We need an air-driven high-pressure diaphragm pump for people who run filter presses on quarry and clay slurry. Their ordinary air pumps fill a press quickly, then can't pack the cake. Plant air tops out at 8.6 bar and there's no electricity at the press. I want at least 15 bar of slurry pressure from that air, but never over 20, because that's what the presses and lines are rated for. While the press fills it should move 250 L/min. Once the press is packed it has to sit there holding pressure, then pick up again by itself wherever it stopped. The slurry is water-based, 5 to 50 °C, with grit up to 5 mm. Users want to trim how hard it sucks without losing delivery pressure. A burst diaphragm costs them a shift, so aim for 5 million strokes on one.

It goes on existing skids: two 12 mm anchors 191 mm apart at the front, and two more 59 mm apart, 476 mm behind them. The suction pipe arrives from the front on the centre line, 57 mm above the skid. Suction and delivery pipes are 2 inch NPT male, the air line 1/2 inch NPT male. Keep the pump within 750 mm long, 350 wide and 700 high, and under 60 kg dry so that a small hoist can handle it.

We'd sell about 400 a year, and I need parts and labour under $2,400. Remember we're a small foundry and machine shop: we can't cut taper pipe threads, and no single tool over about $5,000 will pay for itself.

The designer's answer:

## What 15 bar from 8.6 bar of air demands

The air has to be multiplied by at least 15 / 8.6 = 1.74 and by no more than 20 / 8.6 = 2.33. A ratio near 2 sits between them. The worst load is a stalled pump at full air pressure, and it can last for hours. The second case is fast filling, with several reversals a second.

| Way to raise the pressure | At the brief's limits | Verdict |
|---|---|---|
| Two liquid ends, one on each side of a central air motor | Only one air face drives each stroke, so pressure stays below 8.6 bar. Two of the liquid ends chosen here would make it 2 x 394.7 = 789 mm long | Fails on pressure and length |
| One large air piston driving a smaller one | Needs a bore of 150 x √1.96 = 210 mm behind a 150 mm one | Works, but needs two sizes of tube, piston and seal |
| Two equal pistons on one rod | Two 150 mm bores give 1.96 : 1 | Chosen: cylinder and piston are each made twice |

Each bore has 17,670 mm² and the 30 mm rod takes 707 mm² from one air face. The ratio is (2 x 17,670 - 707) / 17,670 = 1.96. Stall is 8.6 x 1.96 = 16.9 bar, and the thrust is 29.8 kN.

The stroke is 80 mm between bumpers, and the valve trips 2.8 mm before each end. The working 74.4 mm displaces 1.31 L, so 250 L/min takes 191 strokes a minute.

## Keeping 17 bar off the rubber

| Drive for the diaphragm | Result |
|---|---|
| Plate on the rod, vented behind | A 3 mm wall bulging across a 32 mm gap carries about 1.69 x 16 / 3 = 9 MPa on every stroke |
| Glycol between piston and diaphragm | Nearly equal pressure on both faces |

Five million strokes decide for glycol. The front piston pushes a sealed cell, and the diaphragm only separates glycol from slurry. It is plain 3 mm nitrile, moulded with a 34 mm dish. Rolling from one side to the other sweeps about 1.7 L, more than the 1.41 L of a full 80 mm stroke, so it need not stretch. Its 5 mm rim is clamped to 4 mm, with a bead behind it.

Eight 7/16 bolts hold the two chambers together. Pressure out to the rim's 124 mm radius gives 1.69 x π x 124² / 8 = 10.2 kN a bolt, or 149 MPa on a 68.6 mm² thread. Their tightening isn't set yet: it must exceed that load plus the rim's squeeze.

## Letting grit past the balls

The liquid passes straight up past two 57 mm nitrile balls on 38 mm stainless seats. Cast ribs guide each ball and stop it after 12 mm of lift. That leaves 8.8 mm at the seat and 7.5 mm between a centred ball and the cage wall.

A street elbow turns the suction port forward at 57 mm. Elbow, flange, seat and chamber stacked above it put the cylinder axis at 349 mm and the outlet at 632 mm.

## Reversing without a dead point

A spool pushed directly by the piston could stop halfway with its ports shut. Here the piston pushes a 6 mm plunger, which moves a small pilot spool. Pilot air then throws the 22 mm main spool across with 380 mm² x 0.86 MPa = 327 N. The pilot has 4 mm of spare travel, and air on the struck plunger carries it on into that.

On delivery, full air reaches both pistons. On suction, air passes through a regulator to the front of the rear piston only. The user can therefore trim suction alone. At 2 bar that face gives 3.4 kN, against the 1.8 kN that a full vacuum in the cell would resist.

## The load path from cap to chamber

Four tie studs hold each cylinder to the central housing. The front ones carry 29.8 / 4 = 7.5 kN each, or 109 MPa at the thread. Tightening to 28.2 N m gives about 12.7 kN, so the joint stays closed. The cylinder wall is 4.5 mm: 1.69 x 150 / 9 = 28 MPa. Stress and fatigue in the iron chambers aren't worked out yet, and must be before release.

If the pistons reach the delivery-end bumper with no liquid resistance, the front piston pulls on the rod's end with 14.6 kN. At the 13.6 mm thread relief that is 100 MPa, besides the nut's preload.

## What a small foundry can make 400 times

| Pieces | Material | Process and what it asks |
|---|---|---|
| Outer chamber, flanges, cylinder cap | Cast iron | Sand cast, machined, painted; draft, 2.5 mm of stock |
| Inner chamber | Ductile iron | Same; it takes the threads of the front studs, which carry the most |
| Housing, valve body, end caps | Aluminium A356 | Sand cast, machined, painted; cored air ways in housing and valve body |
| Cylinders | S355 tube | Bored, honed, nickel plated; lead-ins for seals |
| Adapter ring | Mild steel | Turned, nickel plated |
| Pistons | Aluminium 6061-T6 | Turned |
| Rod | Stainless 420 | Turned, sockets broached, ground |
| Main sleeve and spool | Stainless 420 | Turned, hardened, ground to 0.03 mm play |
| Pilot body | HDPE | Milled |
| Pilot sleeve, plunger bushings | Brass | Turned |
| Pilot spool, plungers | Stainless 303 | Turned |
| Ball seats | Stainless 316 | Turned, passivated |
| Diaphragm | Nitrile | Compression moulded |
| Gaskets, bumpers | Nitrile | Die cut |
| Tie studs | Steel C45 | Rolled threads, zinc |
| Foot, brackets, leg, gussets | Mild steel | Sawn tube or cut and bent plate; gussets welded |

The tooling limit rules out an injection mould for the pilot body and a pressure die for the end caps. Iron weighs about 2.7 times as much as aluminium, so the housing and valve castings are aluminium to help with the 60 kg.

Our ports are parallel, cut to the pitch diameter at the taper thread's gauge plane. A taper pipe wedges in them at its usual depth, with sealant.

The regulator, muffler, hoses, fittings, balls, rod bushes, seals and all fasteners but the studs are bought.

## Building from the housing outwards

1. Fit U-cups, bushes and the plungers' O-rings and bushings in the housing. Slide the plungers in from the valve pocket, then pass the rod through.
2. Add bumpers, pistons and cylinders. A key in the rod's socket holds it while the nuts are tightened.
3. Add the inner chamber and adapter in front and the cap behind, and tighten the studs.
4. Clamp the diaphragm under the outer chamber, then fit balls, seats, flanges and elbow.
5. Stack the pilot and main valves on the housing.
6. Fit muffler, foot, rear elbow, leg and regulator.
7. Hold the pistons forward with 0.7 bar, fill the cell with 2.7 L of glycol and plug it. Fit the hoses, test, and tighten the valve screws again.

## Check against the brief

| Target | Verdict |
|---|---|
| 15 to 20 bar from 8.6 bar air | Met by calculation at stall: 16.9 bar; surges in fast filling are still to be worked out |
| 250 L/min | To be tested; the suction air may need about 4 bar, and the loss at the 38 mm seat, at about 7 m/s, must be calculated first |
| Hold, then restart anywhere | To be tested |
| 5 mm grit | Met: 7.5 mm round a centred ball; one pushed aside leaves more on its other side |
| 5 to 50 °C, water-based slurry | Nitrile suits it; creep of the HDPE pilot body to be tested |
| Suction trimmed separately | Met by the regulator |
| 5 million strokes | To be tested; glycol leaking past the piston seal uses up the 0.3 L of spare sweep, so a top-up interval is needed |
| Skid anchors | Met: 191, 59 and 476 mm, with 13 mm holes and slots |
| Suction pipe at 57 mm | Met |
| 2 and 1/2 inch NPT pipes | They fit; the seal in parallel ports is to be tested |
| 750 x 350 x 700 mm | Met: 655 x 298 x 632 mm |
| Under 60 kg dry | Estimated at 54 kg; to be weighed |
| $2,400 | Not costed, which needs quotes and labour times; served by repeated parts, sand castings, a milled pilot body and bought fittings |
| No tool over $5,000 | Not shown: the diaphragm mould and core boxes must be priced |

Weak spots still open:

- At speed the pistons can run on to the bumpers, so a stroke varies from 1.31 to 1.41 L. The impact, and fatigue at the rod's thread reliefs, need a sum.
- The plungers strike unhardened aluminium pistons, which may wear; each piston needs a hardened ring let into that face, since it can turn.
- The elbow's taper thread wedges in an iron flange; its tightening needs a trial and a torque limit.
- The outer chamber's hub is about twice as thick as its dome. It needs its own riser, and the first castings should be cut up.
- The regulator has no gauge, so users set it by feel; one has to be added.

design.py (build123d, millimetres) builds the pieces and their assembly, and ends with product, the parts list, where each made piece names the folder of its shop programs. Its other words: bodies: what moves as one, the first standing still; joins: how the copies of a body hold; joints: a tree, each at 0 in the pose drawn; stops: copies that meet at the end of a range; followers: pushed along until they touch; order: each copy with the way it comes from, and how far; show: about six seconds of the product at work; pushed: stays until it is moved on; yearly: how many are made in a year; spec: the ratings, loads, sizes and flows of such a product. Part 1 of 2:

FILE: design.py
"""Air-driven 2:1 high-pressure diaphragm pump: two pistons on one rod work the diaphragm through a cell of glycol."""
import math
from collections import namedtuple

from build123d import *

# x runs from the liquid ports (x = 0) to the rear leg. The pump stands at the end of its discharge stroke, as it is filled.

Thread = namedtuple("Thread", "name d pitch drill")
UNC_1_4, UNC_5_16 = Thread("1/4-20", 6.35, 1.27, 5.1), Thread("5/16-18", 7.94, 1.411, 6.55)
UNC_3_8, UNC_7_16 = Thread("3/8-16", 9.53, 1.588, 7.95), Thread("7/16-14", 11.11, 1.814, 9.3)
UNF_1_2, UNF_5_8 = Thread("1/2-20", 12.7, 1.27, 11.45), Thread("5/8-18", 15.88, 1.411, 14.5)
# The ports are parallel (NPSC of ASME B1.20.1), at the pitch diameter of the NPT gauge plane, so that a taper male wedges at its standard depth
NPT_1_4, NPT_1_2 = Thread("1/4 NPT", 13.4, 1.411, 11.35), Thread("1/2 NPT", 21.05, 1.814, 18.6)  # pitch diameters 12.49 and 19.77
NPT_1, NPT_2 = Thread("1 NPT", 33.1, 2.209, 29.9), Thread("2 NPT", 59.8, 2.209, 56.85)  # pitch diameters 31.46 and 58.33
HEADS = {UNC_1_4: (11.1, 4), UNC_5_16: (12.7, 5.2), UNC_3_8: (14.3, 6), UNC_7_16: (15.9, 7.1)}  # ASME B18.2.1: flats, height
LOCKS = {UNC_1_4: (12.4, 1.6), UNC_5_16: (14.8, 2), UNC_7_16: (19.7, 2.8)}  # ASME B18.21.1: outside, thickness
CLEAR = {UNC_1_4: 7, UNC_5_16: 8.5, UNC_3_8: 10.5, UNC_7_16: 12}
NUT_H, WASHER_T = 9.5, 2
TAPPED = {UNC_1_4: 12, UNC_5_16: 16, UNC_7_16: 17, UNF_1_2: 17.5, NPT_1_4: 13, NPT_1_2: 17, NPT_1: 19}  # depth of blind threads
STOCK, SPOT, DRAFT = 2.5, 1.5, 1.5  # castings: machining stock, depth of spot faces, draft
LEAD_IN, SHORT_LEAD_IN, LEAD_SLOPE = 1.5, 1, math.tan(math.radians(30))  # where a seal enters a bore

AXIS_Z, MOTOR_X, HEIGHT = 349, 318, 632
AIR_BAR, LIQUID_BAR = 8.6, 17

# Chambers and diaphragm; z from the cylinder axis
RIM_R, RIM_FLAT, RIM_FRONT, JOINT_X, RIM_BACK, CHAMBER_END = 149, 144, 36, 52, 70.5, 117
INNER_RIM_R, BOLT_R, BOLT_ANGLES = 144.5, 133.5, [22.5 + 45 * k for k in range(8)]
RIM_BOLTS = [(BOLT_R * math.cos(math.radians(a)), BOLT_R * math.sin(math.radians(a))) for a in BOLT_ANGLES]
RIB_ANGLES, HUB_X, HUB_R, SPOT_D, FILL_HOLE = (0, 45, 135, 180, 225, 315), -26, 38, 23, 25
MOUTH_R, THROAT_R, BEAD_R, DIAPHRAGM_R, CLAMP_GAP, BEAD_GAP = 110, 70, 116, 124, 4, 7
DIAPHRAGM_T, DIAPHRAGM_RIM, CLAMP_R, DISH, DISH_R, FLANK_R, ROLL_R = 3, 5, 113, 34, 78, 103, (30, 9)
BLEED_W, BLEED_Z, GUTTER_W, GUTTER_Z = 12, 107, 14, -100
HUB_BLEND, NECK_BLEND, RIB_BLEND = 6, 4, 2.5
DRAIN_X, DRAIN_Z, FILL_X, FILL_Z, SUMP_Z = -42, -76.5, 90, 127, -116

# Check valves
TOP_FACE, BOTTOM_FACE = 155.5, -176  # the outer chamber's port faces
LUGS, LUG_R, LUG_SPOT = [(-62, 0), (15.5, 60), (15.5, -60)], 14.5, 26
FLANGE_T, FLANGE_WEB, FLANGE_HUB, FLANGE_BACK = 20, 9, 51, 53
SEAT_D, SEAT_T = 102, 11.5
SEAT_BORE, SEAT_CONE, SEAT_SPIGOT, SEAT_SPIGOT_D, SEAT_RING, SEAT_GROOVE = 38, 4, 3, 71.7, 88, (4, 2.3)
BALL_D, BALL_LIFT, CAGE_D, CAGE_BORE, CAGE_RIB_R = 57, 12, 68, 72, 30.5
BALL_Z = SEAT_SPIGOT - SEAT_CONE - SEAT_BORE / 2 + BALL_D / math.sqrt(2)  # the seated ball's centre over the seat's face
OUTLET_H, INLET_H, PIPE_THREAD, PIPE_CORE = HEIGHT - AXIS_Z - TOP_FACE - SEAT_T, 41.5, 22, 52
OUTLET_R, OUTLET_EDGE = 40.6, 1.5
SUCTION_Z, SUCTION_X, ELBOW_IN = 57, -57.5, 18
FLANGE_Z = AXIS_Z + BOTTOM_FACE - SEAT_T  # the suction flange's face over the floor

# Cylinders and pistons; x from the middle of the housing
SQUARE, STUD_AT, STUD_L, STUD_WIRE, STUD_THREAD, STUD_IN = 80, 65.5, 181, 10, 23, 14
STUDS = [(a * STUD_AT, b * STUD_AT) for a, b in ((1, 1), (-1, 1), (-1, -1), (1, -1))]
CYLINDER_D, CYLINDER_L, ADAPTER_T, HOUSING_END, NUT_SEAT = 159, 131, 9, 61, 49
BORE, STROKE, SPIGOT, SPIGOT_D, ADAPTER_BORE = 150, 80, 8, 149.8, 130  # the pilot trips 2.8 before each end, after 1.3 litres
GROOVE_D, GROOVE_AT, GROOVE_W = 145.2, LEAD_IN + 0.5, 4  # for O-rings 145 x 3
PISTON_D, PISTON_T, PISTON_WEB, NUT_ROOM, PISTON_GLAND = 149.4, 25, 16, 50, (19.2, 2.7)
WEAR_AT, WEAR_W, WEAR_T, WEAR_D, WEAR_GAP, SEAL_W, SEAL_D = (4.4, 20.6), 4.2, 1.5, 146.85, 6, 7.5, 138
ROD_D, STUB_D, STUB_L, STUB_ROOT, STUB_RELIEF, BUMPER_D, BUMPER_T = 30, 16, 12, 0.8, 3.5, 78, 6
RELIEF_D, ROD_PLAY, STUB_PLAY, PISTON_NUT, STUB_END, NUT_RECESS = 13.6, 0.08, 0.04, (23.8, 16), 35, (36, 10)
SOCKET, SOCKET_HOLE = (8, 7), (8.2, 9)  # a hexagon key holds the rod while a nut is turned
PISTON_STOP = HOUSING_END + SPIGOT + BUMPER_T
ROD_HALF = PISTON_STOP + STROKE / 2
ROD_X, CAP_X = MOTOR_X - STROKE / 2, MOTOR_X + HOUSING_END + CYLINDER_L
BUSH_D, BUSH_FIT, BUSH_L, CUP_D, CUP_W, ROD_HOLE = 40, 0.05, 25, 38, 7, 30.5  # each bush is pressed home on a step and shuts its U-cup's gland
BUSH_AT = HOUSING_END + SPIGOT - BUSH_L
WAIST, WAIST_Z, WAIST_R, EXHAUST_Z, MUFFLER_END = 49, -45, 42, -51, -135
ROOM_X, ROOM_Y, ROOM_Z, ROD_CORE = 28, 39, (-33, 35), 26  # the cored exhaust room
AIR_HOLE, AIR_AT = 22, (11, 52)
CAP_T, CAP_BOSS, CAP_RIB, SEAT_SLOT = 9.5, 18.5, 27, (6, 55.5, 54.5)  # the nuts' seats: cutter, where it stops in y and z

# Pilot valve; y and z from the cylinder axis
PILOT_Y, PILOT_Z, PILOT_PITCH, PILOT_TRAVEL, PILOT_SPARE, PILOT_HOLE = -27, 50, 12, 10, 4, 3
BLOCK_L, BLOCK_W, POCKET_L, POCKET_W, POCKET_R, POCKET_FLOOR = 42, 24, 80, 28, 8.5, 32
PILOT_OD, PILOT_ID, PILOT_NECK, PILOT_COLLAR, PILOT_CLIP = 16, 10, 7, (20, 3), (15.2, 1.1)
PILOT_GROOVE, LAND_GROOVE, PILOT_PORT, PILOT_ANGLES, PILOT_LAND, PILOT_PLAY = (1.2, 2), (1.7, 2.6), (4, 1), range(0, 360, 45), 5, 0.08
PILOT_PORTS, PILOT_RINGS = (-PILOT_PITCH, 0, PILOT_PITCH), [k * PILOT_PITCH / 2 for k in (-3, -1, 1, 3)]
PLUNGER_D, PLUNGER_PLAY, PLUNGER_HEAD, PLUNGER_HOLE, GLAND_D, GLAND_AT, GLAND_W = 6, 0.06, (8, 2), 6.5, 9.2, 42, 2.6
BUSHING_THREAD, BUSHING_NOSE, BUSHING_HEX, BUSHING_RELIEF, BUSHING_SINK = 15, 10, (16, 4), (10.7, 2.5), (24, 4.5)  # its head lies below the housing's face
BUSHING_SEAT = HOUSING_END + SPIGOT - BUSHING_SINK[1]
BUSHING_TIP = GLAND_AT + GLAND_W + 0.1 - BUSHING_SEAT
PLUNGER_AT = POCKET_L / 2 - PILOT_TRAVEL / 2 - PILOT_SPARE  # from the spool's middle to under a plunger's head
PILOT_HALF, PLUNGER_L = PLUNGER_AT - PLUNGER_HEAD[1], PISTON_STOP + PILOT_TRAVEL / 2 - PLUNGER_AT - 0.2
FEED_X, FEED_Z, FEED_D, CHANNEL = 50, -22, 4, (4, 3)  # pilot air to the main spool's ends
FEEDS = [(FEED_Z, 0), (-FEED_Z, 0), (0, FEED_Z), (0, -FEED_Z)]  # end caps and their gaskets work whichever way round they go on
CHANNELS = [[(-PILOT_PITCH, PILOT_Y), (-PILOT_PITCH, -18), (32, -18), (FEED_X, 0)],
            [(PILOT_PITCH, PILOT_Y), (PILOT_PITCH, -36), (-30, -36), (-FEED_X, 0)]]

# Main valve; z from the spool's axis
VALVE_Z, PLATE_L, PLATE_W, PLATE_R, PLATE_T, GASKET_T, GASKET_GAP = 478, 117, 104, 11, 7.5, 1.5, 1.25
VALVE_SCREWS = [(a * 47.5, b * 41) for a, b in ((1, 1), (-1, 1), (-1, -1), (1, -1))]
PLATE_Z = AXIS_Z + SQUARE + GASKET_GAP
PILOT_DROP = AXIS_Z + PILOT_Z - PLATE_Z
BASE_Z, BASE_T = PLATE_Z + PLATE_T + GASKET_GAP - VALVE_Z, 8.5
VALVE_END, END_W, END_T, END_EAR, CHEST = 60, 60, 14, 8, 35
FLUTE_D, FLUTE_AT, FLUTE_Z = 12, (38, 38), (-22, 15)
END_SCREWS = [(a * 20.5, b * 20.5) for a, b in ((1, 1), (-1, 1), (-1, -1), (1, -1))]
INLET_Y, TOP_PORT_Z, SIDE_PORT_X, SIDE_PORT_Z, SIDE_PORT_HOLE, PORT_THREAD = -60, 59, 39, 50, 8, {NPT_1_4: 10, NPT_1_2: 14}
SLEEVE_D, SLEEVE_HOLE, SLEEVE_ANGLES, SPOOL_D, SPOOL_NECK = 32, 7, range(0, 360, 45), 22, 11
LAND, PORT_PITCH, VALVE_CORE, PORT_CORE = 8, 16, 24, 15
PORTS, SLOT_Y, SLOT_L, SLOT_W = (-PORT_PITCH, 0, PORT_PITCH), 11, 36, 10  # spaces A and C, exhaust, space B
SLEEVE_PORTS, SLEEVE_RING, SLEEVE_WAY_D, SLEEVE_PLAY, SPOOL_PLAY = [k * PORT_PITCH for k in range(-2, 3)], (28.8, 2.7), 27, 0.04, 0.03
SLEEVE_RINGS = [-52, *(k * PORT_PITCH / 2 for k in (-3, -1, 1, 3)), 52]
SLEEVE_WAYS = [(-47, -28), *((x - 4, x + 4) for x in PORTS), (28, 47)]
BORE_RELIEF_D, BORE_RELIEFS = 40, [(-44, -30), *((x - SLOT_W / 2, x + SLOT_W / 2) for x in PORTS), (30, 44)]  # lead the air round the sleeve
SPOOL_HALF, LANDS = VALVE_END - PORT_PITCH / 2, [k * PORT_PITCH for k in (-3, -1, 1, 3)]
RECESS_D, SPOOL_BUMPER_T, SLOT_TOP, SLOT_FLOOR = 26, 6, 8, 44
BASE_SPOT, EAR_SPOT, END_STOCK = 18, 15, 1.5

# Regulator, fittings and hoses
REGULATOR_Y, REGULATOR_Z, REGULATOR_PORT, REGULATOR_BOSS = 100, 524, 25, 29
SHELF_W, SHELF_T, SHELF_L, SHELF_DROP, SHELF_SCREWS = 76, 5, 50, 46, [(-14, 10), (14, 10)]
SHELF_HOLES = [(-27, -16), (27, -16)]  # from the regulator's axis
Fitting = namedtuple("Fitting", "port flare body rise reach nut bore hose hose_bore")
LARGE = Fitting(NPT_1_2, Thread("7/8-14", 22.2, 1.814, 20.4), 23, 25, 20, 31, 12.3, 26, 19)
SMALL = Fitting(NPT_1_4, Thread("9/16-18", 14.3, 1.411, 12.9), 14, 15, 10, 16, 6.5, 14, 8)
HOSE_SWING, HOSE_LEAN, LOOP_X, CONNECTOR_L = -37, 23, 98, 14

# Foot, bracket and leg
FOOT_X, FOOT_L, FOOT_W, FOOT_H, FOOT_WALL, FOOT_R = 83.5, 260, 76.2, 50.8, 6.35, 12.7
FOOT_BOLTS, ACCESS_D = 86, 34
FOOT_HOLE_ROWS = [(191, ACCESS_D, 13), (FOOT_BOLTS, CLEAR[UNC_7_16], ACCESS_D)]  # distance apart, upper and lower hole
BRACKET_T, BRACKET_TOP, BRACKET_TOE, BRACKET_W, BRACKET_SCREWS = 5, 157, 102, (124, 84), [(-33, 148), (33, 148)]
LEG_T, LEG_TOP, LEG_TOE, LEG_W, LEG_SLOTS, LEG_SLOT_W = 5, 334, 578, (82, 110), 59, 13
LEG_X, LEG_SLOT_X, BEND_R, GUSSET_T = CAP_X + CAP_BOSS, FOOT_X + 476, 5, 5
LEG_SCREWS = [(y, z) for z in (-27, -50) for y in (-22, 22)]

UP, DOWN = (Align.CENTER, Align.CENTER, Align.MIN), (Align.CENTER, Align.CENTER, Align.MAX)
FORE, AFT, NEAR, FAR, ABOVE, BELOW = (-1, 0, 0), (1, 0, 0), (0, -1, 0), (0, 1, 0), (0, 0, 1), (0, 0, -1)


def at(x, y, z, way=ABOVE):
    """A place whose own z points that way."""
    return Plane((x, y, z), (0, way[0], 0) if way[0] else AFT, way).location


def hole(d, depth):
    Cylinder(d / 2, depth, align=DOWN, mode=Mode.SUBTRACT)


def tapped(thread, drilled=None):
    hole(thread.d, TAPPED[thread])
    hole(thread.drill, drilled or TAPPED[thread] + 3 * thread.pitch)


def lead_in(d, length=LEAD_IN):
    Cone(d / 2, d / 2 + length * LEAD_SLOPE, length, align=DOWN, mode=Mode.SUBTRACT)


def turned(*outline, mode=Mode.ADD):
    """Revolves (radius, z) corners about z."""
    with BuildSketch(Plane.XZ) as section:
        Polygon(*outline, align=None)
    add(revolve(section.sketch, Axis.Z, mode=Mode.PRIVATE), mode=mode)


def groove(inner, outer, places, width):
    """Cuts rings between two diameters, centred on these places along z."""
    for z in places:
        turned((inner / 2, z - width / 2), (outer / 2, z - width / 2), (outer / 2, z + width / 2), (inner / 2, z + width / 2), mode=Mode.SUBTRACT)


def track(points, width):
    """Sketches a slot through these points."""
    for a, b in zip(points, points[1:]):
        SlotCenterPoint((Vector(a) + Vector(b)) / 2, b, width)


def cut_back(plane):
    """Machines off all that stands before a plane."""
    with Locations(plane):
        Box(500, 500, 50, align=UP, mode=Mode.SUBTRACT)


def ring(outer, inner, length):
    with BuildPart() as part:
        Cylinder(outer / 2, length, align=UP)
        Cylinder(inner / 2, length, align=UP, mode=Mode.SUBTRACT)
    return part.part


def hexagon(flats, height, z=0):
    """A chamfered hexagon."""
    r, corner = flats / 2, flats / math.sqrt(3)
    edge = (corner - r) * math.tan(math.radians(30))
    with BuildPart() as head:
        turned((0, z), (r - 0.2, z), (corner + 0.2, z + edge + 0.2), (corner + 0.2, z + height - edge - 0.2), (r - 0.2, z + height), (0, z + height))
        with BuildSketch(Plane.XY.offset(z)):
            RegularPolygon(r, 6, major_radius=False)
        extrude(amount=height, mode=Mode.INTERSECT)
    return head.part


def spigot():
    """Enters a cylinder; it stands on z = 0 and carries an O-ring."""
    with BuildPart() as part:
        Cylinder(SPIGOT_D / 2, SPIGOT, align=UP)
        chamfer(part.edges().sort_by(Axis.Z)[-1], 0.5)
        groove(GROOVE_D, BORE, [GROOVE_AT + GROOVE_W / 2], GROOVE_W)
    return part.part


# ---- Liquid end

def port_flange(thickness):
    """The three-lug flange of a check valve as cast; its face is z = 0."""
    with BuildPart() as flange:
        with BuildSketch(Plane.XY.offset(-STOCK)) as lugs:
            Circle(FLANGE_HUB)
            for lug in LUGS:
                SlotCenterPoint(Vector(lug) * 0.75, lug, 2 * LUG_R + 0.6)
            fillet([v for v in lugs.vertices() if abs(math.hypot(v.X, v.Y) - FLANGE_HUB) < 0.1], 8)
        extrude(amount=thickness + STOCK, taper=DRAFT)
        with BuildSketch(Plane.XY.offset(-STOCK)):
            Polygon(LUGS[0], LUGS[2], (35.5, -22), (35.5, 22), LUGS[1], align=None)
            offset(amount=LUG_R + 1.5)
            Circle(70, mode=Mode.INTERSECT)
        extrude(amount=FLANGE_WEB + STOCK, taper=DRAFT)
    return flange.part


def ball_cage(top):
    """The cored room round a ball: four ribs guide it and end its lift."""
    r, stop = CAGE_D / 2, BALL_Z + BALL_LIFT + BALL_D / math.sqrt(2)  # the ribs' 45 degree faces meet the axis at stop
    with BuildPart() as room:
        turned((0, -STOCK), (r, -STOCK), (r + 2.3, 10), (r + 2.3, 36), (r - 1, 48), (r - 1, top - 7), (r - 8, top), (0, top))
        for angle in range(0, 360, 90):
            with BuildSketch(Plane.XZ.rotated((0, 0, angle))):
                Polygon((r + 4, 3.5), (CAGE_RIB_R, 11), (CAGE_RIB_R, stop - CAGE_RIB_R), (17, stop - 17), (17, stop - 12), (r + 4, stop + 4.8), align=None)
            extrude(amount=3.5, both=True, mode=Mode.SUBTRACT)
    return room.part


def clamp_bevel():
    """Blunts the edge that the diaphragm bends over."""
    Cone(CLAMP_R - 5, CLAMP_R, 5 * LEAD_SLOPE, align=DOWN, mode=Mode.SUBTRACT)


def neck_section(z, r):
    """Round in front, with drafted flanks that run back into the dome."""
    with BuildSketch(Plane.XY.offset(z)) as section:
        with BuildLine():
            front = CenterArc((0, 0), r, 90 + DRAFT, 180 - 2 * DRAFT)
            Polyline(front @ 1, (44, -r - 1.2), (44, r + 1.2), front @ 0)
        make_face()
    return section.sketch


def crest_section(x, r):
    """A rib of the dome, with its crest at x, this far from the axis."""
    with BuildSketch(Plane.XZ.offset(-r)) as section:
        Polygon((x, -2.5), (x + 28, -5.5), (x + 28, 5.5), (x, 2.5), align=None)
        fillet(section.vertices().group_by(Axis.X)[0], 2)
    return section.sketch


def outer_chamber_blank():
    """The outside of the casting."""
    front, back, under = RIM_FRONT - SPOT, JOINT_X + STOCK, TOP_FACE - FLANGE_T
    with BuildPart() as blank:
        with BuildSketch() as dome:
            with BuildLine():
                Polyline((back, 0), (HUB_X, 0), (HUB_X, HUB_R), (-13, HUB_R + 0.5), (-9, 60))
                ThreePointArc((-9, 60), (8, 90), (front, 115))
                Polyline((front, 115), (front, RIM_R - 2), (back, RIM_R), (back, 0))
            make_face()
            fillet(dome.vertices().sort_by_distance((HUB_X, HUB_R, 0))[0], 3)
            fillet(dome.vertices().sort_by_distance((-13, HUB_R, 0))[0], HUB_BLEND)
            fillet(dome.vertices().filter_by_position(Axis.Y, 114, 116), 6)
        revolve(axis=Axis.X)
        rib = loft([crest_section(x, r) for x, r in ((HUB_X + 3, HUB_R - 4), (-2.5, 88), (front + 1, RIM_R - 3))], mode=Mode.PRIVATE)
        add([rib.rotate(Axis.X, angle) for angle in RIB_ANGLES])
        fillet(blank.edges(Select.NEW), RIB_BLEND)
        neck = loft([neck_section(z, r) for z, r in ((32, 18), (54, 27), (76, 32.3), (98, 34))], mode=Mode.PRIVATE)  # discharge neck
        add(neck + loft([neck_section(z, 34) for z in (98, under)], mode=Mode.PRIVATE))
        fillet([e for e in blank.edges(Select.NEW) if e.center().Z < under - 1], NECK_BLEND)
        loft([neck_section(z, r) for z, r in ((-32, 17.5), (-72, 39), (-93, 40.5), (-124, 44), (-RIM_FLAT, 44))], ruled=True)  # suction neck
        fillet([e for e in blank.edges(Select.NEW) if e.center().Z > 1 - RIM_FLAT], RIB_BLEND)
        with BuildSketch(Plane.YZ.offset(front)):  # pockets in the rim, between bolts and ribs
            for angle in RIB_ANGLES:
                with BuildLine() as middle:
                    CenterArc((0, 0), BOLT_R + 2, angle - 13.5, 27)
                SlotArc(middle.wire(), 14)
                Rectangle(2 * RIM_R, 12.5, rotation=angle, mode=Mode.SUBTRACT)
        extrude(amount=5, taper=30, mode=Mode.SUBTRACT)
        with Locations((0, 0, BOTTOM_FACE)):
            add(port_flange(FLANGE_T))
            turned((0, 0), (47, 0), (47, FLANGE_T), (44.8, FLANGE_T + 1.5), (43.9, FLANGE_T + 4), (43.9, 35), (0, 35))
        with Locations(at(0, 0, TOP_FACE, BELOW)):
            add(port_flange(FLANGE_T))
        with BuildSketch(Plane.XZ):  # ties the upper flange to the rim
            Polygon((LUGS[1][0], TOP_FACE + STOCK), (LUGS[1][0], under), (front + 1, under - 0.5), (front + 1, 120), (back, 120), (back, TOP_FACE + STOCK), align=None)
        extrude(amount=LUGS[1][1] + LUG_R - 1, both=True)
        with BuildSketch(Plane.YZ.offset(front)):  # spanner room beside the suction neck
            with Locations(*RIM_BOLTS[5:7]):
                Circle(SPOT_D / 2 + 0.2)
        extrude(amount=-60, taper=-1, mode=Mode.SUBTRACT)
        with Locations(at(DRAIN_X - SPOT, 0, DRAIN_Z, AFT)):
            Cone(10, 11, 14, align=UP)
        cut_back(at(back, 0, 0, AFT))
    return blank.part

def outer_chamber_room():
    """The cored inside."""
    with BuildPart() as room:
        with BuildSketch():
            with BuildLine():
                Polyline((JOINT_X + STOCK, 0), (-4, 0), (-4, 25), (2, 56))
                ThreePointArc((2, 56), (16, 84), (42, MOUTH_R - 0.5))
                Polyline((42, MOUTH_R - 0.5), (JOINT_X + STOCK, MOUTH_R), (JOINT_X + STOCK, 0))
            make_face()
        revolve(axis=Axis.X)
        turned((0, 48), (12, 52), (21, 72), (25, 98), (25, TOP_FACE + STOCK), (0, TOP_FACE + STOCK))
        turned((0, -51), (15, -55), (30, -78), (31, -100), (25, -101), (0, -101))
        with Locations((0, 0, BOTTOM_FACE)):
            add(ball_cage(82))
    return room.part


def make_outer_chamber():
    with BuildPart() as chamber:
        add(outer_chamber_blank())
        add(outer_chamber_room(), mode=Mode.SUBTRACT)
        for face in (at(JOINT_X, 0, 0, AFT), at(0, 0, TOP_FACE), at(0, 0, BOTTOM_FACE, BELOW)):
            cut_back(face)
        with Locations(at(JOINT_X, 0, 0, AFT)):
            clamp_bevel()
        with Locations(*[at(RIM_FRONT - 5, y, z, FORE) for y, z in RIM_BOLTS]):
            hole(SPOT_D, 5)
            hole(CLEAR[UNC_7_16], 25)
        with Locations(*[at(x, y, z, way) for x, y in LUGS for z, way in ((TOP_FACE, ABOVE), (BOTTOM_FACE, BELOW))]):
            hole(UNC_3_8.d, FLANGE_T + 1)
        with Locations(at(0, 0, BOTTOM_FACE, BELOW)):
            hole(CAGE_BORE, SEAT_SPIGOT + 1)
        with Locations(at(DRAIN_X - 2, 0, DRAIN_Z, FORE)):
            hole(SPOT_D, 2)
            hole(NPT_1_4.d, 26)
    return chamber.part


def inner_chamber_blank():
    front, back, end = JOINT_X - STOCK, RIM_BACK + SPOT, CHAMBER_END + STOCK
    with BuildPart() as blank:
        with BuildSketch(Plane.YZ.offset(front)):
            Circle(INNER_RIM_R)
        extrude(amount=back - front, taper=DRAFT)
        with BuildSketch():
            Polygon((back, 0), (back, 116), (100, 85), (end, SQUARE - 1), (end, 0), align=None)
        revolve(axis=Axis.X)
        with BuildSketch(Plane.YZ.offset(back)):  # carries the tie studs
            RectangleRounded(2 * SQUARE + 2, 2 * SQUARE + 2, SQUARE + 1 - STUD_AT)
        extrude(amount=end - back, taper=DRAFT)
        for z, r in ((FILL_Z + STOCK, 23.5), (SUMP_Z - STOCK, 12)):  # fill and drain bosses
            loft([boss_section(z, r), boss_section(math.copysign(SQUARE - 5, z), r)])
        for side in (1, -1):  # side ribs
            loft([rib_section(back, side * (INNER_RIM_R - 3), 5), rib_section(CHAMBER_END - 1, side * SQUARE, 3.5)])
    return blank.part


def inner_chamber_room():
    """The cored glycol cell."""
    with BuildPart() as room:
        with BuildSketch() as section:
            Polygon((JOINT_X - STOCK, 0), (JOINT_X - STOCK, MOUTH_R), (66, MOUTH_R - 1), (100, THROAT_R + 3), (CHAMBER_END + STOCK, THROAT_R), (CHAMBER_END + STOCK, 0), align=None)
            fillet(section.vertices().filter_by_position(Axis.X, 60, 105), 10)
        revolve(axis=Axis.X)
        with BuildSketch(Plane.XZ):  # lets the air out of the cell's crown into the fill port
            Polygon((60, THROAT_R), (60, BLEED_Z), (FILL_X - 8, BLEED_Z), (FILL_X - 8, THROAT_R), align=None)
        extrude(amount=BLEED_W / 2, both=True)
        with BuildSketch(Plane.XY.offset(GUTTER_Z)):  # leads the glycol to the drain, whose drill breaks out square through its floor
            track([(JOINT_X + GUTTER_W, 0), (FILL_X, 0)], GUTTER_W)
        extrude(amount=-GUTTER_Z)
    return room.part


def boss_section(z, r):
    with BuildSketch(Plane.XY.offset(z)) as section:
        with BuildLine():
            end = CenterArc((FILL_X, 0), r, DRAFT - 90, 180 - 2 * DRAFT)
            Polyline(end @ 1, (RIM_BACK - 1, r + 0.6), (RIM_BACK - 1, -r - 0.6), end @ 0)
        make_face()
    return section.sketch


def rib_section(x, y, half):
    inner = math.copysign(SQUARE - 10, y)
    with BuildSketch(Plane.YZ.offset(x)) as section:
        with Locations(((inner + y) / 2, 0)):
            Rectangle(abs(y - inner), 2 * half)
    return section.sketch


def make_inner_chamber():
    with BuildPart() as chamber:
        add(inner_chamber_blank())
        add(inner_chamber_room(), mode=Mode.SUBTRACT)
        cut_back(at(JOINT_X, 0, 0, FORE))
        cut_back(at(CHAMBER_END, 0, 0, AFT))
        with Locations(at(JOINT_X, 0, 0, FORE)):  # seat of the diaphragm's rim and bead
            hole(2 * DIAPHRAGM_R, CLAMP_GAP)
        with Locations(at(JOINT_X + CLAMP_GAP, 0, 0, FORE)):
            clamp_bevel()
        with Locations(at(JOINT_X, 0, 0, AFT)):
            add(ring(2 * DIAPHRAGM_R, 2 * BEAD_R, BEAD_GAP), mode=Mode.SUBTRACT)
        with Locations(at(CHAMBER_END, 0, 0, AFT)):
            hole(BORE, SPIGOT + 1)
            lead_in(BORE)
        with Locations(*[at(CHAMBER_END, y, z, AFT) for y, z in STUDS]):
            tapped(UNC_7_16)
        with Locations(*[at(RIM_BACK + 2, y, z, AFT) for y, z in RIM_BOLTS]):
            hole(SPOT_D, 2)
            hole(CLEAR[UNC_7_16], 25)
        for z, way, thread, d in ((FILL_Z, ABOVE, NPT_1, FILL_HOLE), (SUMP_Z, BELOW, NPT_1_4, NPT_1_4.drill)):
            with Locations(at(RIM_BACK + SPOT + 30, 0, z, way)):
                Box(60, 60, 5, align=UP, mode=Mode.SUBTRACT)
            with Locations(at(FILL_X, 0, z, way)):
                tapped(thread)
                hole(d, abs(z) - 60)
    return chamber.part


def make_diaphragm():
    """Moulded dished forward, so that the cell fills without turning it. Its flank rolls through 1.7 litres."""
    half, squeeze = DIAPHRAGM_T / 2, (DIAPHRAGM_RIM - CLAMP_GAP) / 2
    lean = half * math.tan(math.atan2(DISH, FLANK_R - DISH_R) / 2)
    with BuildPart() as diaphragm:
        with BuildSketch(Plane.XZ) as section:
            with BuildLine():
                faces = []
                for side in (-1, 1):
                    z, shift = CLAMP_GAP / 2 + side * half, -side * lean
                    faces.append(FilletPolyline((0, z - DISH), (DISH_R + shift, z - DISH), (FLANK_R + shift, z), (MOUTH_R - 1, z), radius=(ROLL_R[0] - side * half, ROLL_R[1] + side * half)))
                front, back = [face.vertices().sort_by(Axis.X) for face in faces]
                Line(front[0], back[0])
                Polyline(front[-1], (CLAMP_R, -squeeze), (DIAPHRAGM_R, -squeeze), (DIAPHRAGM_R, BEAD_GAP + squeeze), (BEAD_R + 2, BEAD_GAP + squeeze),
                         (BEAD_R + 2, CLAMP_GAP + squeeze), (CLAMP_R, CLAMP_GAP + squeeze), back[-1])
            make_face()
            fillet(section.vertices().group_by(Axis.Y)[-1], 2)
        revolve(axis=Axis.Z)
    return diaphragm.part


def discharge_flange_blank():
    with BuildPart() as blank:
        add(port_flange(FLANGE_T + SPOT))
        with BuildSketch(Plane.XZ) as tube:
            Polygon((0, 5), (48, 5), (48, FLANGE_T + SPOT), (42.8, FLANGE_T + SPOT), (42, 44), (OUTLET_R, OUTLET_H + STOCK), (0, OUTLET_H + STOCK), align=None)
            fillet(tube.vertices().filter_by_position(Axis.X, 42.5, 43), 3)
        revolve(axis=Axis.Z)
    return blank.part


def suction_flange_blank():
    with BuildPart() as blank:
        add(port_flange(FLANGE_T + SPOT))
        turned((0, 5), (42.5, 5), (41.7, INLET_H + STOCK), (0, INLET_H + STOCK))
        with BuildSketch(Plane.XY.offset(-STOCK)):  # pad for the front bracket
            with Locations((FLANGE_BACK + STOCK - 14, 0)):
                RectangleRounded(28, BRACKET_W[1] + 2, 4)
        extrude(amount=FLANGE_T + 3 + STOCK, taper=DRAFT)
    return blank.part


def discharge_room():
    with BuildPart() as room:
        add(ball_cage(OUTLET_H - PIPE_THREAD + 2))
        with Locations((0, 0, OUTLET_H + STOCK)):
            Cylinder(PIPE_CORE / 2, PIPE_THREAD + STOCK, align=DOWN)
    return room.part


def flange_holes(length):
    """Faces, screw holes and the 2 NPT port of either flange."""
    cut_back(at(0, 0, 0, BELOW))
    cut_back(at(0, 0, length))
    with Locations(*[(x, y, FLANGE_T + 4) for x, y in LUGS]):
        hole(LUG_SPOT, 4)
        hole(CLEAR[UNC_3_8], FLANGE_T + 4)
    with Locations((0, 0, length)):
        hole(NPT_2.d, PIPE_THREAD)
        hole(NPT_2.drill, PIPE_THREAD + 20)
        Cone(NPT_2.d / 2 - 1, NPT_2.d / 2 + 0.5, 1.5, align=DOWN, mode=Mode.SUBTRACT)


def make_discharge_flange():
    with BuildPart() as flange:
        add(discharge_flange_blank())
        add(discharge_room(), mode=Mode.SUBTRACT)
        flange_holes(OUTLET_H)
        turned((OUTLET_R - OUTLET_EDGE, OUTLET_H), (OUTLET_R + 1, OUTLET_H - OUTLET_EDGE - 1), (OUTLET_R + 1, OUTLET_H), mode=Mode.SUBTRACT)
        with Locations(at(0, 0, 0, BELOW)):
            hole(CAGE_BORE, SEAT_SPIGOT + 1)
    return flange.part


def make_suction_flange():
    with BuildPart() as flange:
        add(suction_flange_blank())
        flange_holes(INLET_H)
        cut_back(at(FLANGE_BACK, 0, 0, AFT))
        with Locations(*[at(FLANGE_BACK, y, FLANGE_Z - z, AFT) for y, z in BRACKET_SCREWS]):
            tapped(UNC_5_16)
    return flange.part


def make_ball_seat():
    r, top = SEAT_BORE / 2, SEAT_T + SEAT_SPIGOT
    with BuildPart() as seat:
        turned((r, 0), (SEAT_D / 2, 0), (SEAT_D / 2, SEAT_T), (SEAT_SPIGOT_D / 2, SEAT_T), (SEAT_SPIGOT_D / 2, top), (r + SEAT_CONE, top), (r, top - SEAT_CONE))
        width, depth = SEAT_GROOVE
        groove(SEAT_RING - width, SEAT_RING + width, (depth / 2, SEAT_T - depth / 2), depth)
    return seat.part


# ---- Cylinders

def make_adapter_ring():
    with BuildPart() as adapter:
        Cylinder(CYLINDER_D / 2, ADAPTER_T)
        with Locations(at(0, 0, ADAPTER_T / 2), at(0, 0, -ADAPTER_T / 2, BELOW)):
            add(spigot())
        Hole(ADAPTER_BORE / 2)
    return adapter.part


def make_cylinder():
    with BuildPart() as cylinder:
        add(ring(CYLINDER_D, BORE, CYLINDER_L))
        with Locations(at(0, 0, CYLINDER_L), at(0, 0, 0, BELOW)):
            lead_in(BORE)
    return cylinder.part


def make_piston():
    """z = 0 is the face toward the housing."""
    with BuildPart() as piston:
        Cylinder(PISTON_D / 2, PISTON_T, align=UP)
        chamfer(piston.edges().filter_by(GeomType.CIRCLE), 0.5)
        groove(WEAR_D, BORE, WEAR_AT, WEAR_W)
        groove(SEAL_D, BORE, [PISTON_T / 2], SEAL_W)
        with Locations((0, 0, PISTON_T)):
            hole(NUT_ROOM, PISTON_T - PISTON_WEB)
            hole(STUB_D, PISTON_T)
        with Locations(at(0, 0, 0, BELOW)):
            hole(*PISTON_GLAND)  # the rod's shoulder shuts it
            lead_in(PISTON_GLAND[0], SHORT_LEAD_IN / 2)
    return piston.part


def rod_end():
    """(radius, z) from the rod's shoulder to its tip."""
    r, stub, thread, z = (ROD_D - ROD_PLAY) / 2, (STUB_D - STUB_PLAY) / 2, UNF_5_8.d / 2, ROD_HALF
    return [(r, z - 2), (r - 0.6, z), (stub, z), (stub, z + STUB_L - 0.4), (thread, z + STUB_L), (thread, z + STUB_END - 1.2), (thread - 1.2, z + STUB_END)]


def make_rod():
    """"""
    end = [*rod_end(), (0, ROD_HALF + STUB_END)]
    with BuildPart() as rod:
        turned(*[(r, -z) for r, z in reversed(end)], *end)
        fillet([e for e in rod.edges().filter_by(GeomType.CIRCLE) if e.radius < STUB_D / 2 and abs(e.arc_center.Z) < ROD_HALF + 1], STUB_ROOT)
        groove(RELIEF_D, ROD_D, [s * (ROD_HALF + STUB_L + STUB_RELIEF / 2) for s in (1, -1)], STUB_RELIEF)
        for tip in (at(0, 0, ROD_HALF + STUB_END), at(0, 0, -ROD_HALF - STUB_END, BELOW)):
            with Locations(tip):
                hole(*SOCKET_HOLE)
            with BuildSketch(Plane(tip)):
                RegularPolygon(SOCKET[0] / 2, 6, major_radius=False)
            extrude(amount=-SOCKET[1], mode=Mode.SUBTRACT)
    return rod.part


def make_rod_bumper():
    return ring(BUMPER_D, ROD_D - 1, BUMPER_T)


def make_tie_stud():
    with BuildPart() as stud:
        Cylinder(STUD_WIRE / 2, STUD_L, align=UP)
        with Locations((0, 0, 0), (0, 0, STUD_L - STUD_THREAD)):  # rolled threads
            Cylinder(UNC_7_16.d / 2, STUD_THREAD, align=UP)
    return stud.part


def housing_blank():
    """The outside of the casting, parted on y = 0."""
    inner, outer, top = NUT_SEAT - 3.2, HOUSING_END + STOCK + 1.5, SQUARE + STOCK
    with BuildPart() as blank:
        with BuildSketch(Plane.XZ):
            with Locations(((inner + outer) / 2, 0), (-(inner + outer) / 2, 0)):
                Rectangle(outer - inner, 2 * SQUARE + 2.6)
        extrude(amount=SQUARE, both=True, taper=1.1)
        fillet([e for e in blank.edges() if abs(e.center().Y) > SQUARE - 0.1 and abs(e.center().Z) > SQUARE - 1], SQUARE - STUD_AT)
        with BuildSketch(Plane.YZ) as waist:
            Polygon((-WAIST, 72), (-WAIST, WAIST_Z + 0.6), (0, WAIST_Z - 0.6), (WAIST, WAIST_Z + 0.6), (WAIST, 72), align=None)
            fillet([v for v in waist.vertices() if v.Y < 0 and v.X], WAIST_R)
        extrude(amount=NUT_SEAT + 1, both=True)
        fillet([e for e in blank.edges(Select.NEW) if e.center().Z < 71], 6)
        with BuildSketch(Plane.XZ):  # pad for the valves
            with Locations((0, (top + 1 + 67) / 2)):
                Rectangle(2 * HOUSING_END, top + 1 - 67)
        extrude(amount=PLATE_W / 2, both=True, taper=1.1)
        with Locations((0, 0, EXHAUST_Z - STOCK)):
            Cylinder(27, 20, align=UP)
        with Locations(at(0, 0, 0, AFT) * Pos(0, 0, outer - 3), at(0, 0, 0, FORE) * Pos(0, 0, outer - 3)):
            Cylinder(SPIGOT_D / 2 + 2, SPIGOT + 1.5, align=UP)
    return blank.part


def housing_room():
    """The cored exhaust room and the rod's way through it."""
    with BuildPart() as room:
        with BuildSketch(Plane.XZ):
            with Locations((0, sum(ROOM_Z) / 2)):
                RectangleRounded(2 * ROOM_X, ROOM_Z[1] - ROOM_Z[0], 12)
        extrude(amount=ROOM_Y, both=True, taper=DRAFT)
        fillet([e for e in room.edges() if abs(e.center().Y) > ROOM_Y - 0.1], 8)
        with BuildSketch(Plane.YZ):  # follows the round waist
            with Locations((0, ROOM_Z[0] - 1)):
                RectangleRounded(2 * ROOM_Y + 2, 2 * SQUARE, WAIST_R - 10, align=(Align.CENTER, Align.MIN))
        extrude(amount=ROOM_X + 1, both=True, mode=Mode.INTERSECT)
        Cylinder(ROD_CORE / 2, 2 * (HOUSING_END + SPIGOT + STOCK), rotation=(0, 90, 0))
    return room.part


def make_housing():
    end = HOUSING_END + SPIGOT
    with BuildPart() as housing:
        add(housing_blank())
        cut_back(at(0, 0, SQUARE))
        for side, way in ((-1, FORE), (1, AFT)):
            cut_back(at(side * HOUSING_END, 0, 0, way))
            with Locations(at(side * HOUSING_END, 0, 0, way)):
                add(spigot())
            with Locations(at(side * end, 0, 0, way)):
                hole(BUSH_D, BUSH_L)
                lead_in(BUSH_D, SHORT_LEAD_IN)
                hole(CUP_D, BUSH_L + CUP_W)
            with Locations(at(side * end, *AIR_AT, way)):
                hole(AIR_HOLE, end - PORT_PITCH)
            with Locations(at(side * end, PILOT_Y, PILOT_Z, way)):
                hole(*BUSHING_SINK)
                hole(GLAND_D, end - GLAND_AT)
                hole(PLUNGER_HOLE, end - POCKET_L / 2 + 2)
            with Locations(at(side * BUSHING_SEAT, PILOT_Y, PILOT_Z, way)):
                tapped(UNF_1_2, BUSHING_SEAT - GLAND_AT - GLAND_W)
            with Locations(*[at(side * HOUSING_END, y, z, way) for y, z in STUDS]):
                hole(CLEAR[UNC_7_16], 15)
            for y, z in STUDS:  # milled seats of the nuts
                with BuildSketch(Plane.XY.offset(math.copysign(SEAT_SLOT[2], z))):
                    track([(side * (NUT_SEAT - SEAT_SLOT[0] / 2), math.copysign(v, y)) for v in (SEAT_SLOT[1], SQUARE + 5)], SEAT_SLOT[0])
                extrude(amount=math.copysign(30, z), mode=Mode.SUBTRACT)
        add(housing_room(), mode=Mode.SUBTRACT)
        Cylinder(ROD_HOLE / 2, 2 * end, rotation=(0, 90, 0), mode=Mode.SUBTRACT)
        with BuildSketch(Plane.XY.offset(SQUARE)):
            with Locations((0, PILOT_Y)):
                RectangleRounded(POCKET_L, POCKET_W, POCKET_R)
            with Locations((0, SLOT_Y)):
                SlotOverall(SLOT_L, SLOT_W, rotation=90)
        extrude(amount=POCKET_FLOOR - SQUARE, mode=Mode.SUBTRACT)
        with BuildSketch(Plane.XY.offset(SQUARE)):
            with Locations((PORTS[0], SLOT_Y), (PORTS[2], SLOT_Y)):
                SlotOverall(SLOT_L, SLOT_W, rotation=90)
        extrude(amount=SLOT_FLOOR - SQUARE, mode=Mode.SUBTRACT)
        with Locations(*[(x, y, SQUARE) for x, y in VALVE_SCREWS]):
            tapped(UNC_5_16)
        with Locations(at(0, 0, EXHAUST_Z - 5, BELOW)):
            hole(60, 5)
            hole(NPT_1.d, 28)
    return housing.part


def cylinder_cap_casting():
    """z = 0 is the face on the cylinder, y is up."""
    with BuildPart() as casting:
        with BuildSketch(Plane.XY.offset(-STOCK)):
            RectangleRounded(2 * SQUARE + 0.6, 2 * SQUARE + 0.6, SQUARE - STUD_AT)
        extrude(amount=CAP_T + STOCK, taper=DRAFT)
        with Locations((0, 0, -STOCK)):
            Cone(SPIGOT_D / 2 + STOCK, SPIGOT_D / 2 + STOCK + 0.3, SPIGOT, align=DOWN)
        with BuildSketch(Plane.XY.offset(CAP_T)) as ribs:  # from stud to stud, with the port's boss and the leg's pad
            for stud in STUDS[:2]:
                SlotCenterPoint((0, 0), stud, CAP_RIB)
            Circle(28)
            Polygon((0, 0), STUDS[2], STUDS[3], align=None)
            fillet([v for v in ribs.vertices() if math.hypot(v.X, v.Y) < 30 or abs(v.Y + STUD_AT) < 0.1], 5)
        extrude(amount=CAP_BOSS + STOCK - CAP_T, taper=3)
    return casting.part


def make_cylinder_cap():
    with BuildPart() as cap:
        add(cylinder_cap_casting())
        cut_back(at(0, 0, CAP_BOSS))
        cut_back(at(0, 0, 0, BELOW))
        with Locations(at(0, 0, 0, BELOW)):
            add(spigot())
        with Locations(at(0, 0, -SPIGOT, BELOW)):  # clears the piston's nut
            hole(*NUT_RECESS)
        with Locations((0, 0, CAP_BOSS)):
            hole(NPT_1_2.d, CAP_BOSS + SPIGOT)
            with Locations(*STUDS):
                hole(UNC_7_16.d, CAP_BOSS)
            with Locations(*LEG_SCREWS):
                tapped(UNC_5_16)
    return cap.part


# ---- Pilot valve

def make_plunger():
    """z = 0 is under its head."""
    r, (head, t) = (PLUNGER_D - PLUNGER_PLAY) / 2, PLUNGER_HEAD
    with BuildPart() as plunger:
        turned((0, -t), (head / 2, -t), (head / 2, 0), (r, 0), (r, PLUNGER_L - 0.8), (r - 0.5, PLUNGER_L), (0, PLUNGER_L))
    return plunger.part

def make_plunger_bushing():
    """Its nose shuts the O-ring's gland."""
    r, tip = UNF_1_2.d / 2, BUSHING_TIP
    with BuildPart() as bushing:
        with BuildSketch():
            RegularPolygon(BUSHING_HEX[0] / 2, 6, major_radius=False)
        extrude(amount=BUSHING_HEX[1])
        turned((0, 0), (r, 0), (r, -BUSHING_THREAD), (BUSHING_NOSE / 2, BUSHING_NOSE / 2 - r - BUSHING_THREAD), (BUSHING_NOSE / 2, tip), (0, tip))
        groove(BUSHING_RELIEF[0], UNF_1_2.d + 1, [-BUSHING_RELIEF[1] / 2], BUSHING_RELIEF[1])
        Hole(PLUNGER_D / 2)
    return bushing.part


def valve_plate():
    """The outline, screw holes and three air slots that the pilot body and its gaskets share."""
    with BuildSketch() as plate:
        RectangleRounded(PLATE_L, PLATE_W, PLATE_R)
        with Locations(*VALVE_SCREWS):
            Circle(CLEAR[UNC_5_16] / 2, mode=Mode.SUBTRACT)
        with Locations(*[(x, SLOT_Y) for x in PORTS]):
            SlotOverall(SLOT_L, SLOT_W, rotation=90, mode=Mode.SUBTRACT)
    return plate.sketch


def make_pilot_body():
    """z = 0 is the plate's underside. Its two channels cross, so that the pilot feeds the far end of the main spool."""
    with BuildPart() as body:
        extrude(valve_plate(), PLATE_T)
        with Locations((0, PILOT_Y, 0)):
            Box(BLOCK_L, BLOCK_W, BLOCK_W / 2 - PILOT_DROP, align=DOWN)
        with Locations(at(BLOCK_L / 2, PILOT_Y, PILOT_DROP, AFT)):
            hole(PILOT_OD, BLOCK_L)
            lead_in(PILOT_OD, SHORT_LEAD_IN)
        with Locations(*[(x, PILOT_Y, PLATE_T) for x in PILOT_PORTS]):
            hole(PILOT_HOLE, PLATE_T - PILOT_DROP)
        with BuildSketch(Plane.XY.offset(PLATE_T)):
            for channel in CHANNELS:
                track(channel, CHANNEL[0])
        extrude(amount=-CHANNEL[1], mode=Mode.SUBTRACT)
    return body.part


def make_pilot_sleeve():
    """"""
    r, half, (collar, t), (depth, width) = (PILOT_OD - PILOT_PLAY) / 2, BLOCK_L / 2, PILOT_COLLAR, PILOT_GROOVE
    with BuildPart() as sleeve:
        turned((0, -half - t), (r - 0.4, -half - t), (r, 0.4 - half - t), (r, half), (collar / 2, half), (collar / 2, half + t), (0, half + t))
        groove(PILOT_OD - 2 * depth, PILOT_OD, PILOT_RINGS, width)
        groove(PILOT_OD - 2 * depth, PILOT_OD, PILOT_PORTS, PILOT_PORT[0])
        groove(PILOT_CLIP[0], PILOT_OD, [-half - PILOT_CLIP[1] / 2], PILOT_CLIP[1])
        Hole(PILOT_ID / 2)
        with Locations(at(0, 0, -half - t, BELOW)):
            lead_in(PILOT_ID, SHORT_LEAD_IN)
        with Locations(*[Rot(0, 0, a) * at(0, 0, z, AFT) for z in PILOT_PORTS for a in PILOT_ANGLES]):  # half as wide as the cord of the O-rings that cross them
            Cylinder(PILOT_PORT[1] / 2, PILOT_OD, align=UP, mode=Mode.SUBTRACT)
    return sleeve.part


def make_pilot_spool():
    """"""
    with BuildPart() as spool:
        Cylinder(PILOT_NECK / 2, 2 * PILOT_HALF)
        chamfer(spool.edges().filter_by(GeomType.CIRCLE), 0.4)
        with Locations((0, 0, -PILOT_PITCH), (0, 0, PILOT_PITCH)):
            Cylinder((PILOT_ID - PILOT_PLAY) / 2, PILOT_LAND)
        groove(PILOT_ID - 2 * LAND_GROOVE[0], PILOT_ID, (-PILOT_PITCH, PILOT_PITCH), LAND_GROOVE[1])
    return spool.part


def make_lower_gasket():
    with BuildPart() as gasket:
        with BuildSketch():
            add(valve_plate())
            with Locations((0, PILOT_Y)):
                RectangleRounded(POCKET_L, POCKET_W, POCKET_R, mode=Mode.SUBTRACT)
        extrude(amount=GASKET_T)
    return gasket.part


def make_upper_gasket():
    with BuildPart() as gasket:
        with BuildSketch():
            add(valve_plate())
            with Locations((0, PILOT_Y), (FEED_X, 0), (-FEED_X, 0)):
                Circle(FEED_D / 2 + 0.5, mode=Mode.SUBTRACT)
        extrude(amount=GASKET_T)
    return gasket.part


# ---- Main valve

def valve_body_blank():
    """The outside of the casting, parted on y = 0; the spool's axis is x."""
    bottom, half = BASE_Z - STOCK, PLATE_W / 2
    with BuildPart() as blank:
        with BuildSketch(Plane.XZ) as chest:  # holds the air galleries
            with Locations((0, (CHEST + bottom + 2) / 2)):
                Rectangle(2 * CHEST, CHEST - bottom - 2)
            fillet(chest.vertices().group_by(Axis.Y)[-1], 18)
        extrude(amount=half - 0.3, both=True, taper=DRAFT)
        fillet([e for e in blank.edges() if abs(e.center().Y) > half - 1 and e.center().Z > bottom + 6], 14)
        with BuildSketch(Plane.XZ) as hump:
            with Locations((0, 33)):
                Rectangle(58, 30)
            fillet(hump.vertices().group_by(Axis.Y)[-1], 15)
        hump = extrude(amount=26, both=True, taper=DRAFT, mode=Mode.PRIVATE)
        add(hump.fillet(12, [e for e in hump.edges() if abs(e.center().Y) > 25.9 and e.center().Z > 20]))
        with Locations((0, 0, 20)):
            Cylinder(18, TOP_PORT_Z + STOCK - 20, align=UP)
        fillet(blank.edges(Select.NEW), 3)
        with Locations(at(0, -half + 14, 0, NEAR)):
            Cone(19.5, 18.5, -INLET_Y - half + 14 + STOCK, align=UP)
        fillet(blank.edges(Select.NEW), 3)
        with BuildSketch(Plane.XZ):  # base
            with Locations((0, (bottom + BASE_Z + BASE_T + SPOT) / 2)):
                Rectangle(PLATE_L + 1, BASE_T + SPOT + STOCK + 2)
        base = extrude(amount=half, both=True, taper=1.1, mode=Mode.PRIVATE)
        add(base.fillet(PLATE_R, [e for e in base.edges() if abs(e.center().Y) > half - 0.1 and abs(e.center().X) > 50]))
        for x, length, w in ((0, 2 * VALVE_END, END_W - 4), (VALVE_END - 3, 14, END_W), (3 - VALVE_END, 14, END_W)):  # barrel, end pads
            with BuildSketch(Plane.XZ):
                with Locations((x, (bottom + w / 2) / 2 + 2.3)):
                    Rectangle(length, w / 2 - bottom - 3.4)
            block = extrude(amount=w / 2, both=True, taper=DRAFT, mode=Mode.PRIVATE)
            add(block.fillet(8.5, [e for e in block.edges() if abs(e.center().Y) > w / 2 - 0.1 and e.center().Z > 20]))
        with BuildSketch() as swell:  # round the outer ports
            RectangleRounded(90, 66, 8)
            split(bisect_by=Plane.XZ)
        revolve(axis=Axis.X)
        with BuildSketch(Plane.XZ) as boss:
            Polygon((0, 20), (20, 20), (20, 34), (15.5, 37.5), (15.5, SIDE_PORT_Z + STOCK), (0, SIDE_PORT_Z + STOCK), align=None)
            fillet(boss.vertices().filter_by_position(Axis.Y, 30, 40), 4)
        boss = revolve(axis=Axis.Z, mode=Mode.PRIVATE)
        with Locations((-SIDE_PORT_X, 0), (SIDE_PORT_X, 0)):
            add(boss)
        with BuildSketch(Plane.XZ.offset(3 - half)):  # pad for the regulator's bracket
            with Locations((0, SHELF_SCREWS[0][1])):
                SlotCenterToCenter(28, 16)
        extrude(amount=-5, taper=5)
    return blank.part


def valve_body_room():
    """The core: spool bore, the gallery from the inlet to the front port, and the way from port A to the large hose."""
    with BuildPart() as room:
        Cylinder(VALVE_CORE / 2, 2 * (VALVE_END + STOCK), rotation=(0, 90, 0))
        with BuildSketch():
            track([(0, -33), (-21, -33), (-36, -19), (-36, 0)], SLOT_W)
        extrude(amount=8, both=True)
        with Locations(at(0, -27, 0, NEAR)):
            Cylinder(PORT_CORE / 2, -27 - INLET_Y + STOCK, align=UP)
        with BuildSketch(Plane.XZ):
            track([(-PORT_PITCH, 0), (-PORT_PITCH, 26), (0, 38)], SLOT_W)
        extrude(amount=7, both=True)
        with Locations((0, 0, 31)):
            Cylinder(PORT_CORE / 2, TOP_PORT_Z + STOCK - 31, align=UP)
    return room.part


def make_valve_body():
    with BuildPart() as body:
        add(valve_body_blank())
        add(valve_body_room(), mode=Mode.SUBTRACT)
        for face in (at(0, 0, BASE_Z, BELOW), at(0, 0, TOP_PORT_Z), at(0, INLET_Y, 0, NEAR), at(0, PLATE_W / 2, 0, FAR)):
            cut_back(face)
        with Locations(at(0, 0, 0, AFT)):
            Cylinder(SLEEVE_D / 2, 3 * VALVE_END, mode=Mode.SUBTRACT)
            r, ramp = SLEEVE_D / 2, SHORT_LEAD_IN * LEAD_SLOPE
            for a, b in BORE_RELIEFS:  # with a lead-in at each edge that the sleeve's O-rings cross
                turned((r - ramp, a - 2 * SHORT_LEAD_IN), (r + ramp, a), (BORE_RELIEF_D / 2, a), (BORE_RELIEF_D / 2, b), (r + ramp, b), (r - ramp, b + 2 * SHORT_LEAD_IN), mode=Mode.SUBTRACT)
        for side, way in ((-1, FORE), (1, AFT)):
            cut_back(at(side * VALVE_END, 0, 0, way))
            with Locations(at(side * VALVE_END, 0, 0, way)):
                lead_in(SLEEVE_D)
            with Locations(*[at(side * VALVE_END, y, z, way) for y, z in END_SCREWS]):
                tapped(UNC_1_4)
            with Locations(at(side * VALVE_END, 0, FEED_Z, way)):
                hole(FEED_D, VALVE_END - FEED_X + 2)
            with Locations(at(side * FEED_X, 0, BASE_Z, BELOW)):
                hole(FEED_D, FEED_Z - BASE_Z)
            with Locations((side * SIDE_PORT_X, 0, SIDE_PORT_Z + 5)):
                hole(32, 5)
            with Locations((side * SIDE_PORT_X, 0, SIDE_PORT_Z)):
                tapped(NPT_1_4)
                hole(SIDE_PORT_HOLE, SIDE_PORT_Z - 10)
        with Locations((0, 0, TOP_PORT_Z), at(0, INLET_Y, 0, NEAR)):  # the inlet is 1/2 NPT
            tapped(NPT_1_2)
        with Locations(at(0, PILOT_Y, BASE_Z, BELOW)):
            hole(FEED_D, -BASE_Z)
        with BuildSketch(Plane.XY.offset(BASE_Z)):
            with Locations(*[(x, SLOT_Y) for x in PORTS]):
                SlotOverall(SLOT_L, SLOT_W, rotation=90)
        extrude(amount=SLOT_TOP - BASE_Z, mode=Mode.SUBTRACT)
        with Locations(*[(x, y, BASE_Z + BASE_T) for x, y in VALVE_SCREWS]):
            Cylinder(BASE_SPOT / 2, 3, align=UP, mode=Mode.SUBTRACT)
            hole(CLEAR[UNC_5_16], BASE_T)
        with Locations(*[at(x, PLATE_W / 2, z, FAR) for x, z in SHELF_SCREWS]):
            tapped(UNC_1_4)
        with Locations(*[Location((a * FLUTE_AT[0], b * FLUTE_AT[1], 0), (0, 0, 90 - 90 * a)) for a in (1, -1) for b in (1, -1)]):
            add(flute(), mode=Mode.SUBTRACT)
    return body.part


def flute():
    """Spanner room over a screw of the valve body: an upright ball-ended groove, open toward +x."""
    with BuildPart() as room:
        with BuildSketch(Plane.YZ) as slot:
            track([(0, z) for z in FLUTE_Z], FLUTE_D)
        extrude(amount=VALVE_END - FLUTE_AT[0])
        with BuildSketch(Plane.YZ):
            add(slot.sketch_local)
            split(bisect_by=Plane.YZ)
        revolve(axis=Axis.Z, revolution_arc=180)
    return room.part


def make_main_sleeve():
    """Five rings of ports: supply, A, exhaust, B, regulated air."""
    with BuildPart() as sleeve:
        Cylinder((SLEEVE_D - SLEEVE_PLAY) / 2, 2 * VALVE_END)
        chamfer(sleeve.edges().filter_by(GeomType.CIRCLE), 0.5)
        groove(SLEEVE_RING[0], SLEEVE_D, SLEEVE_RINGS, SLEEVE_RING[1])
        for a, b in SLEEVE_WAYS:
            groove(SLEEVE_WAY_D, SLEEVE_D, [(a + b) / 2], b - a)
        Hole(SPOOL_D / 2)
        with Locations(*[Rot(0, 0, a) * at(0, 0, z, AFT) for z in SLEEVE_PORTS for a in SLEEVE_ANGLES]):
            Cylinder(SLEEVE_HOLE / 2, SLEEVE_D, align=UP, mode=Mode.SUBTRACT)
    return sleeve.part
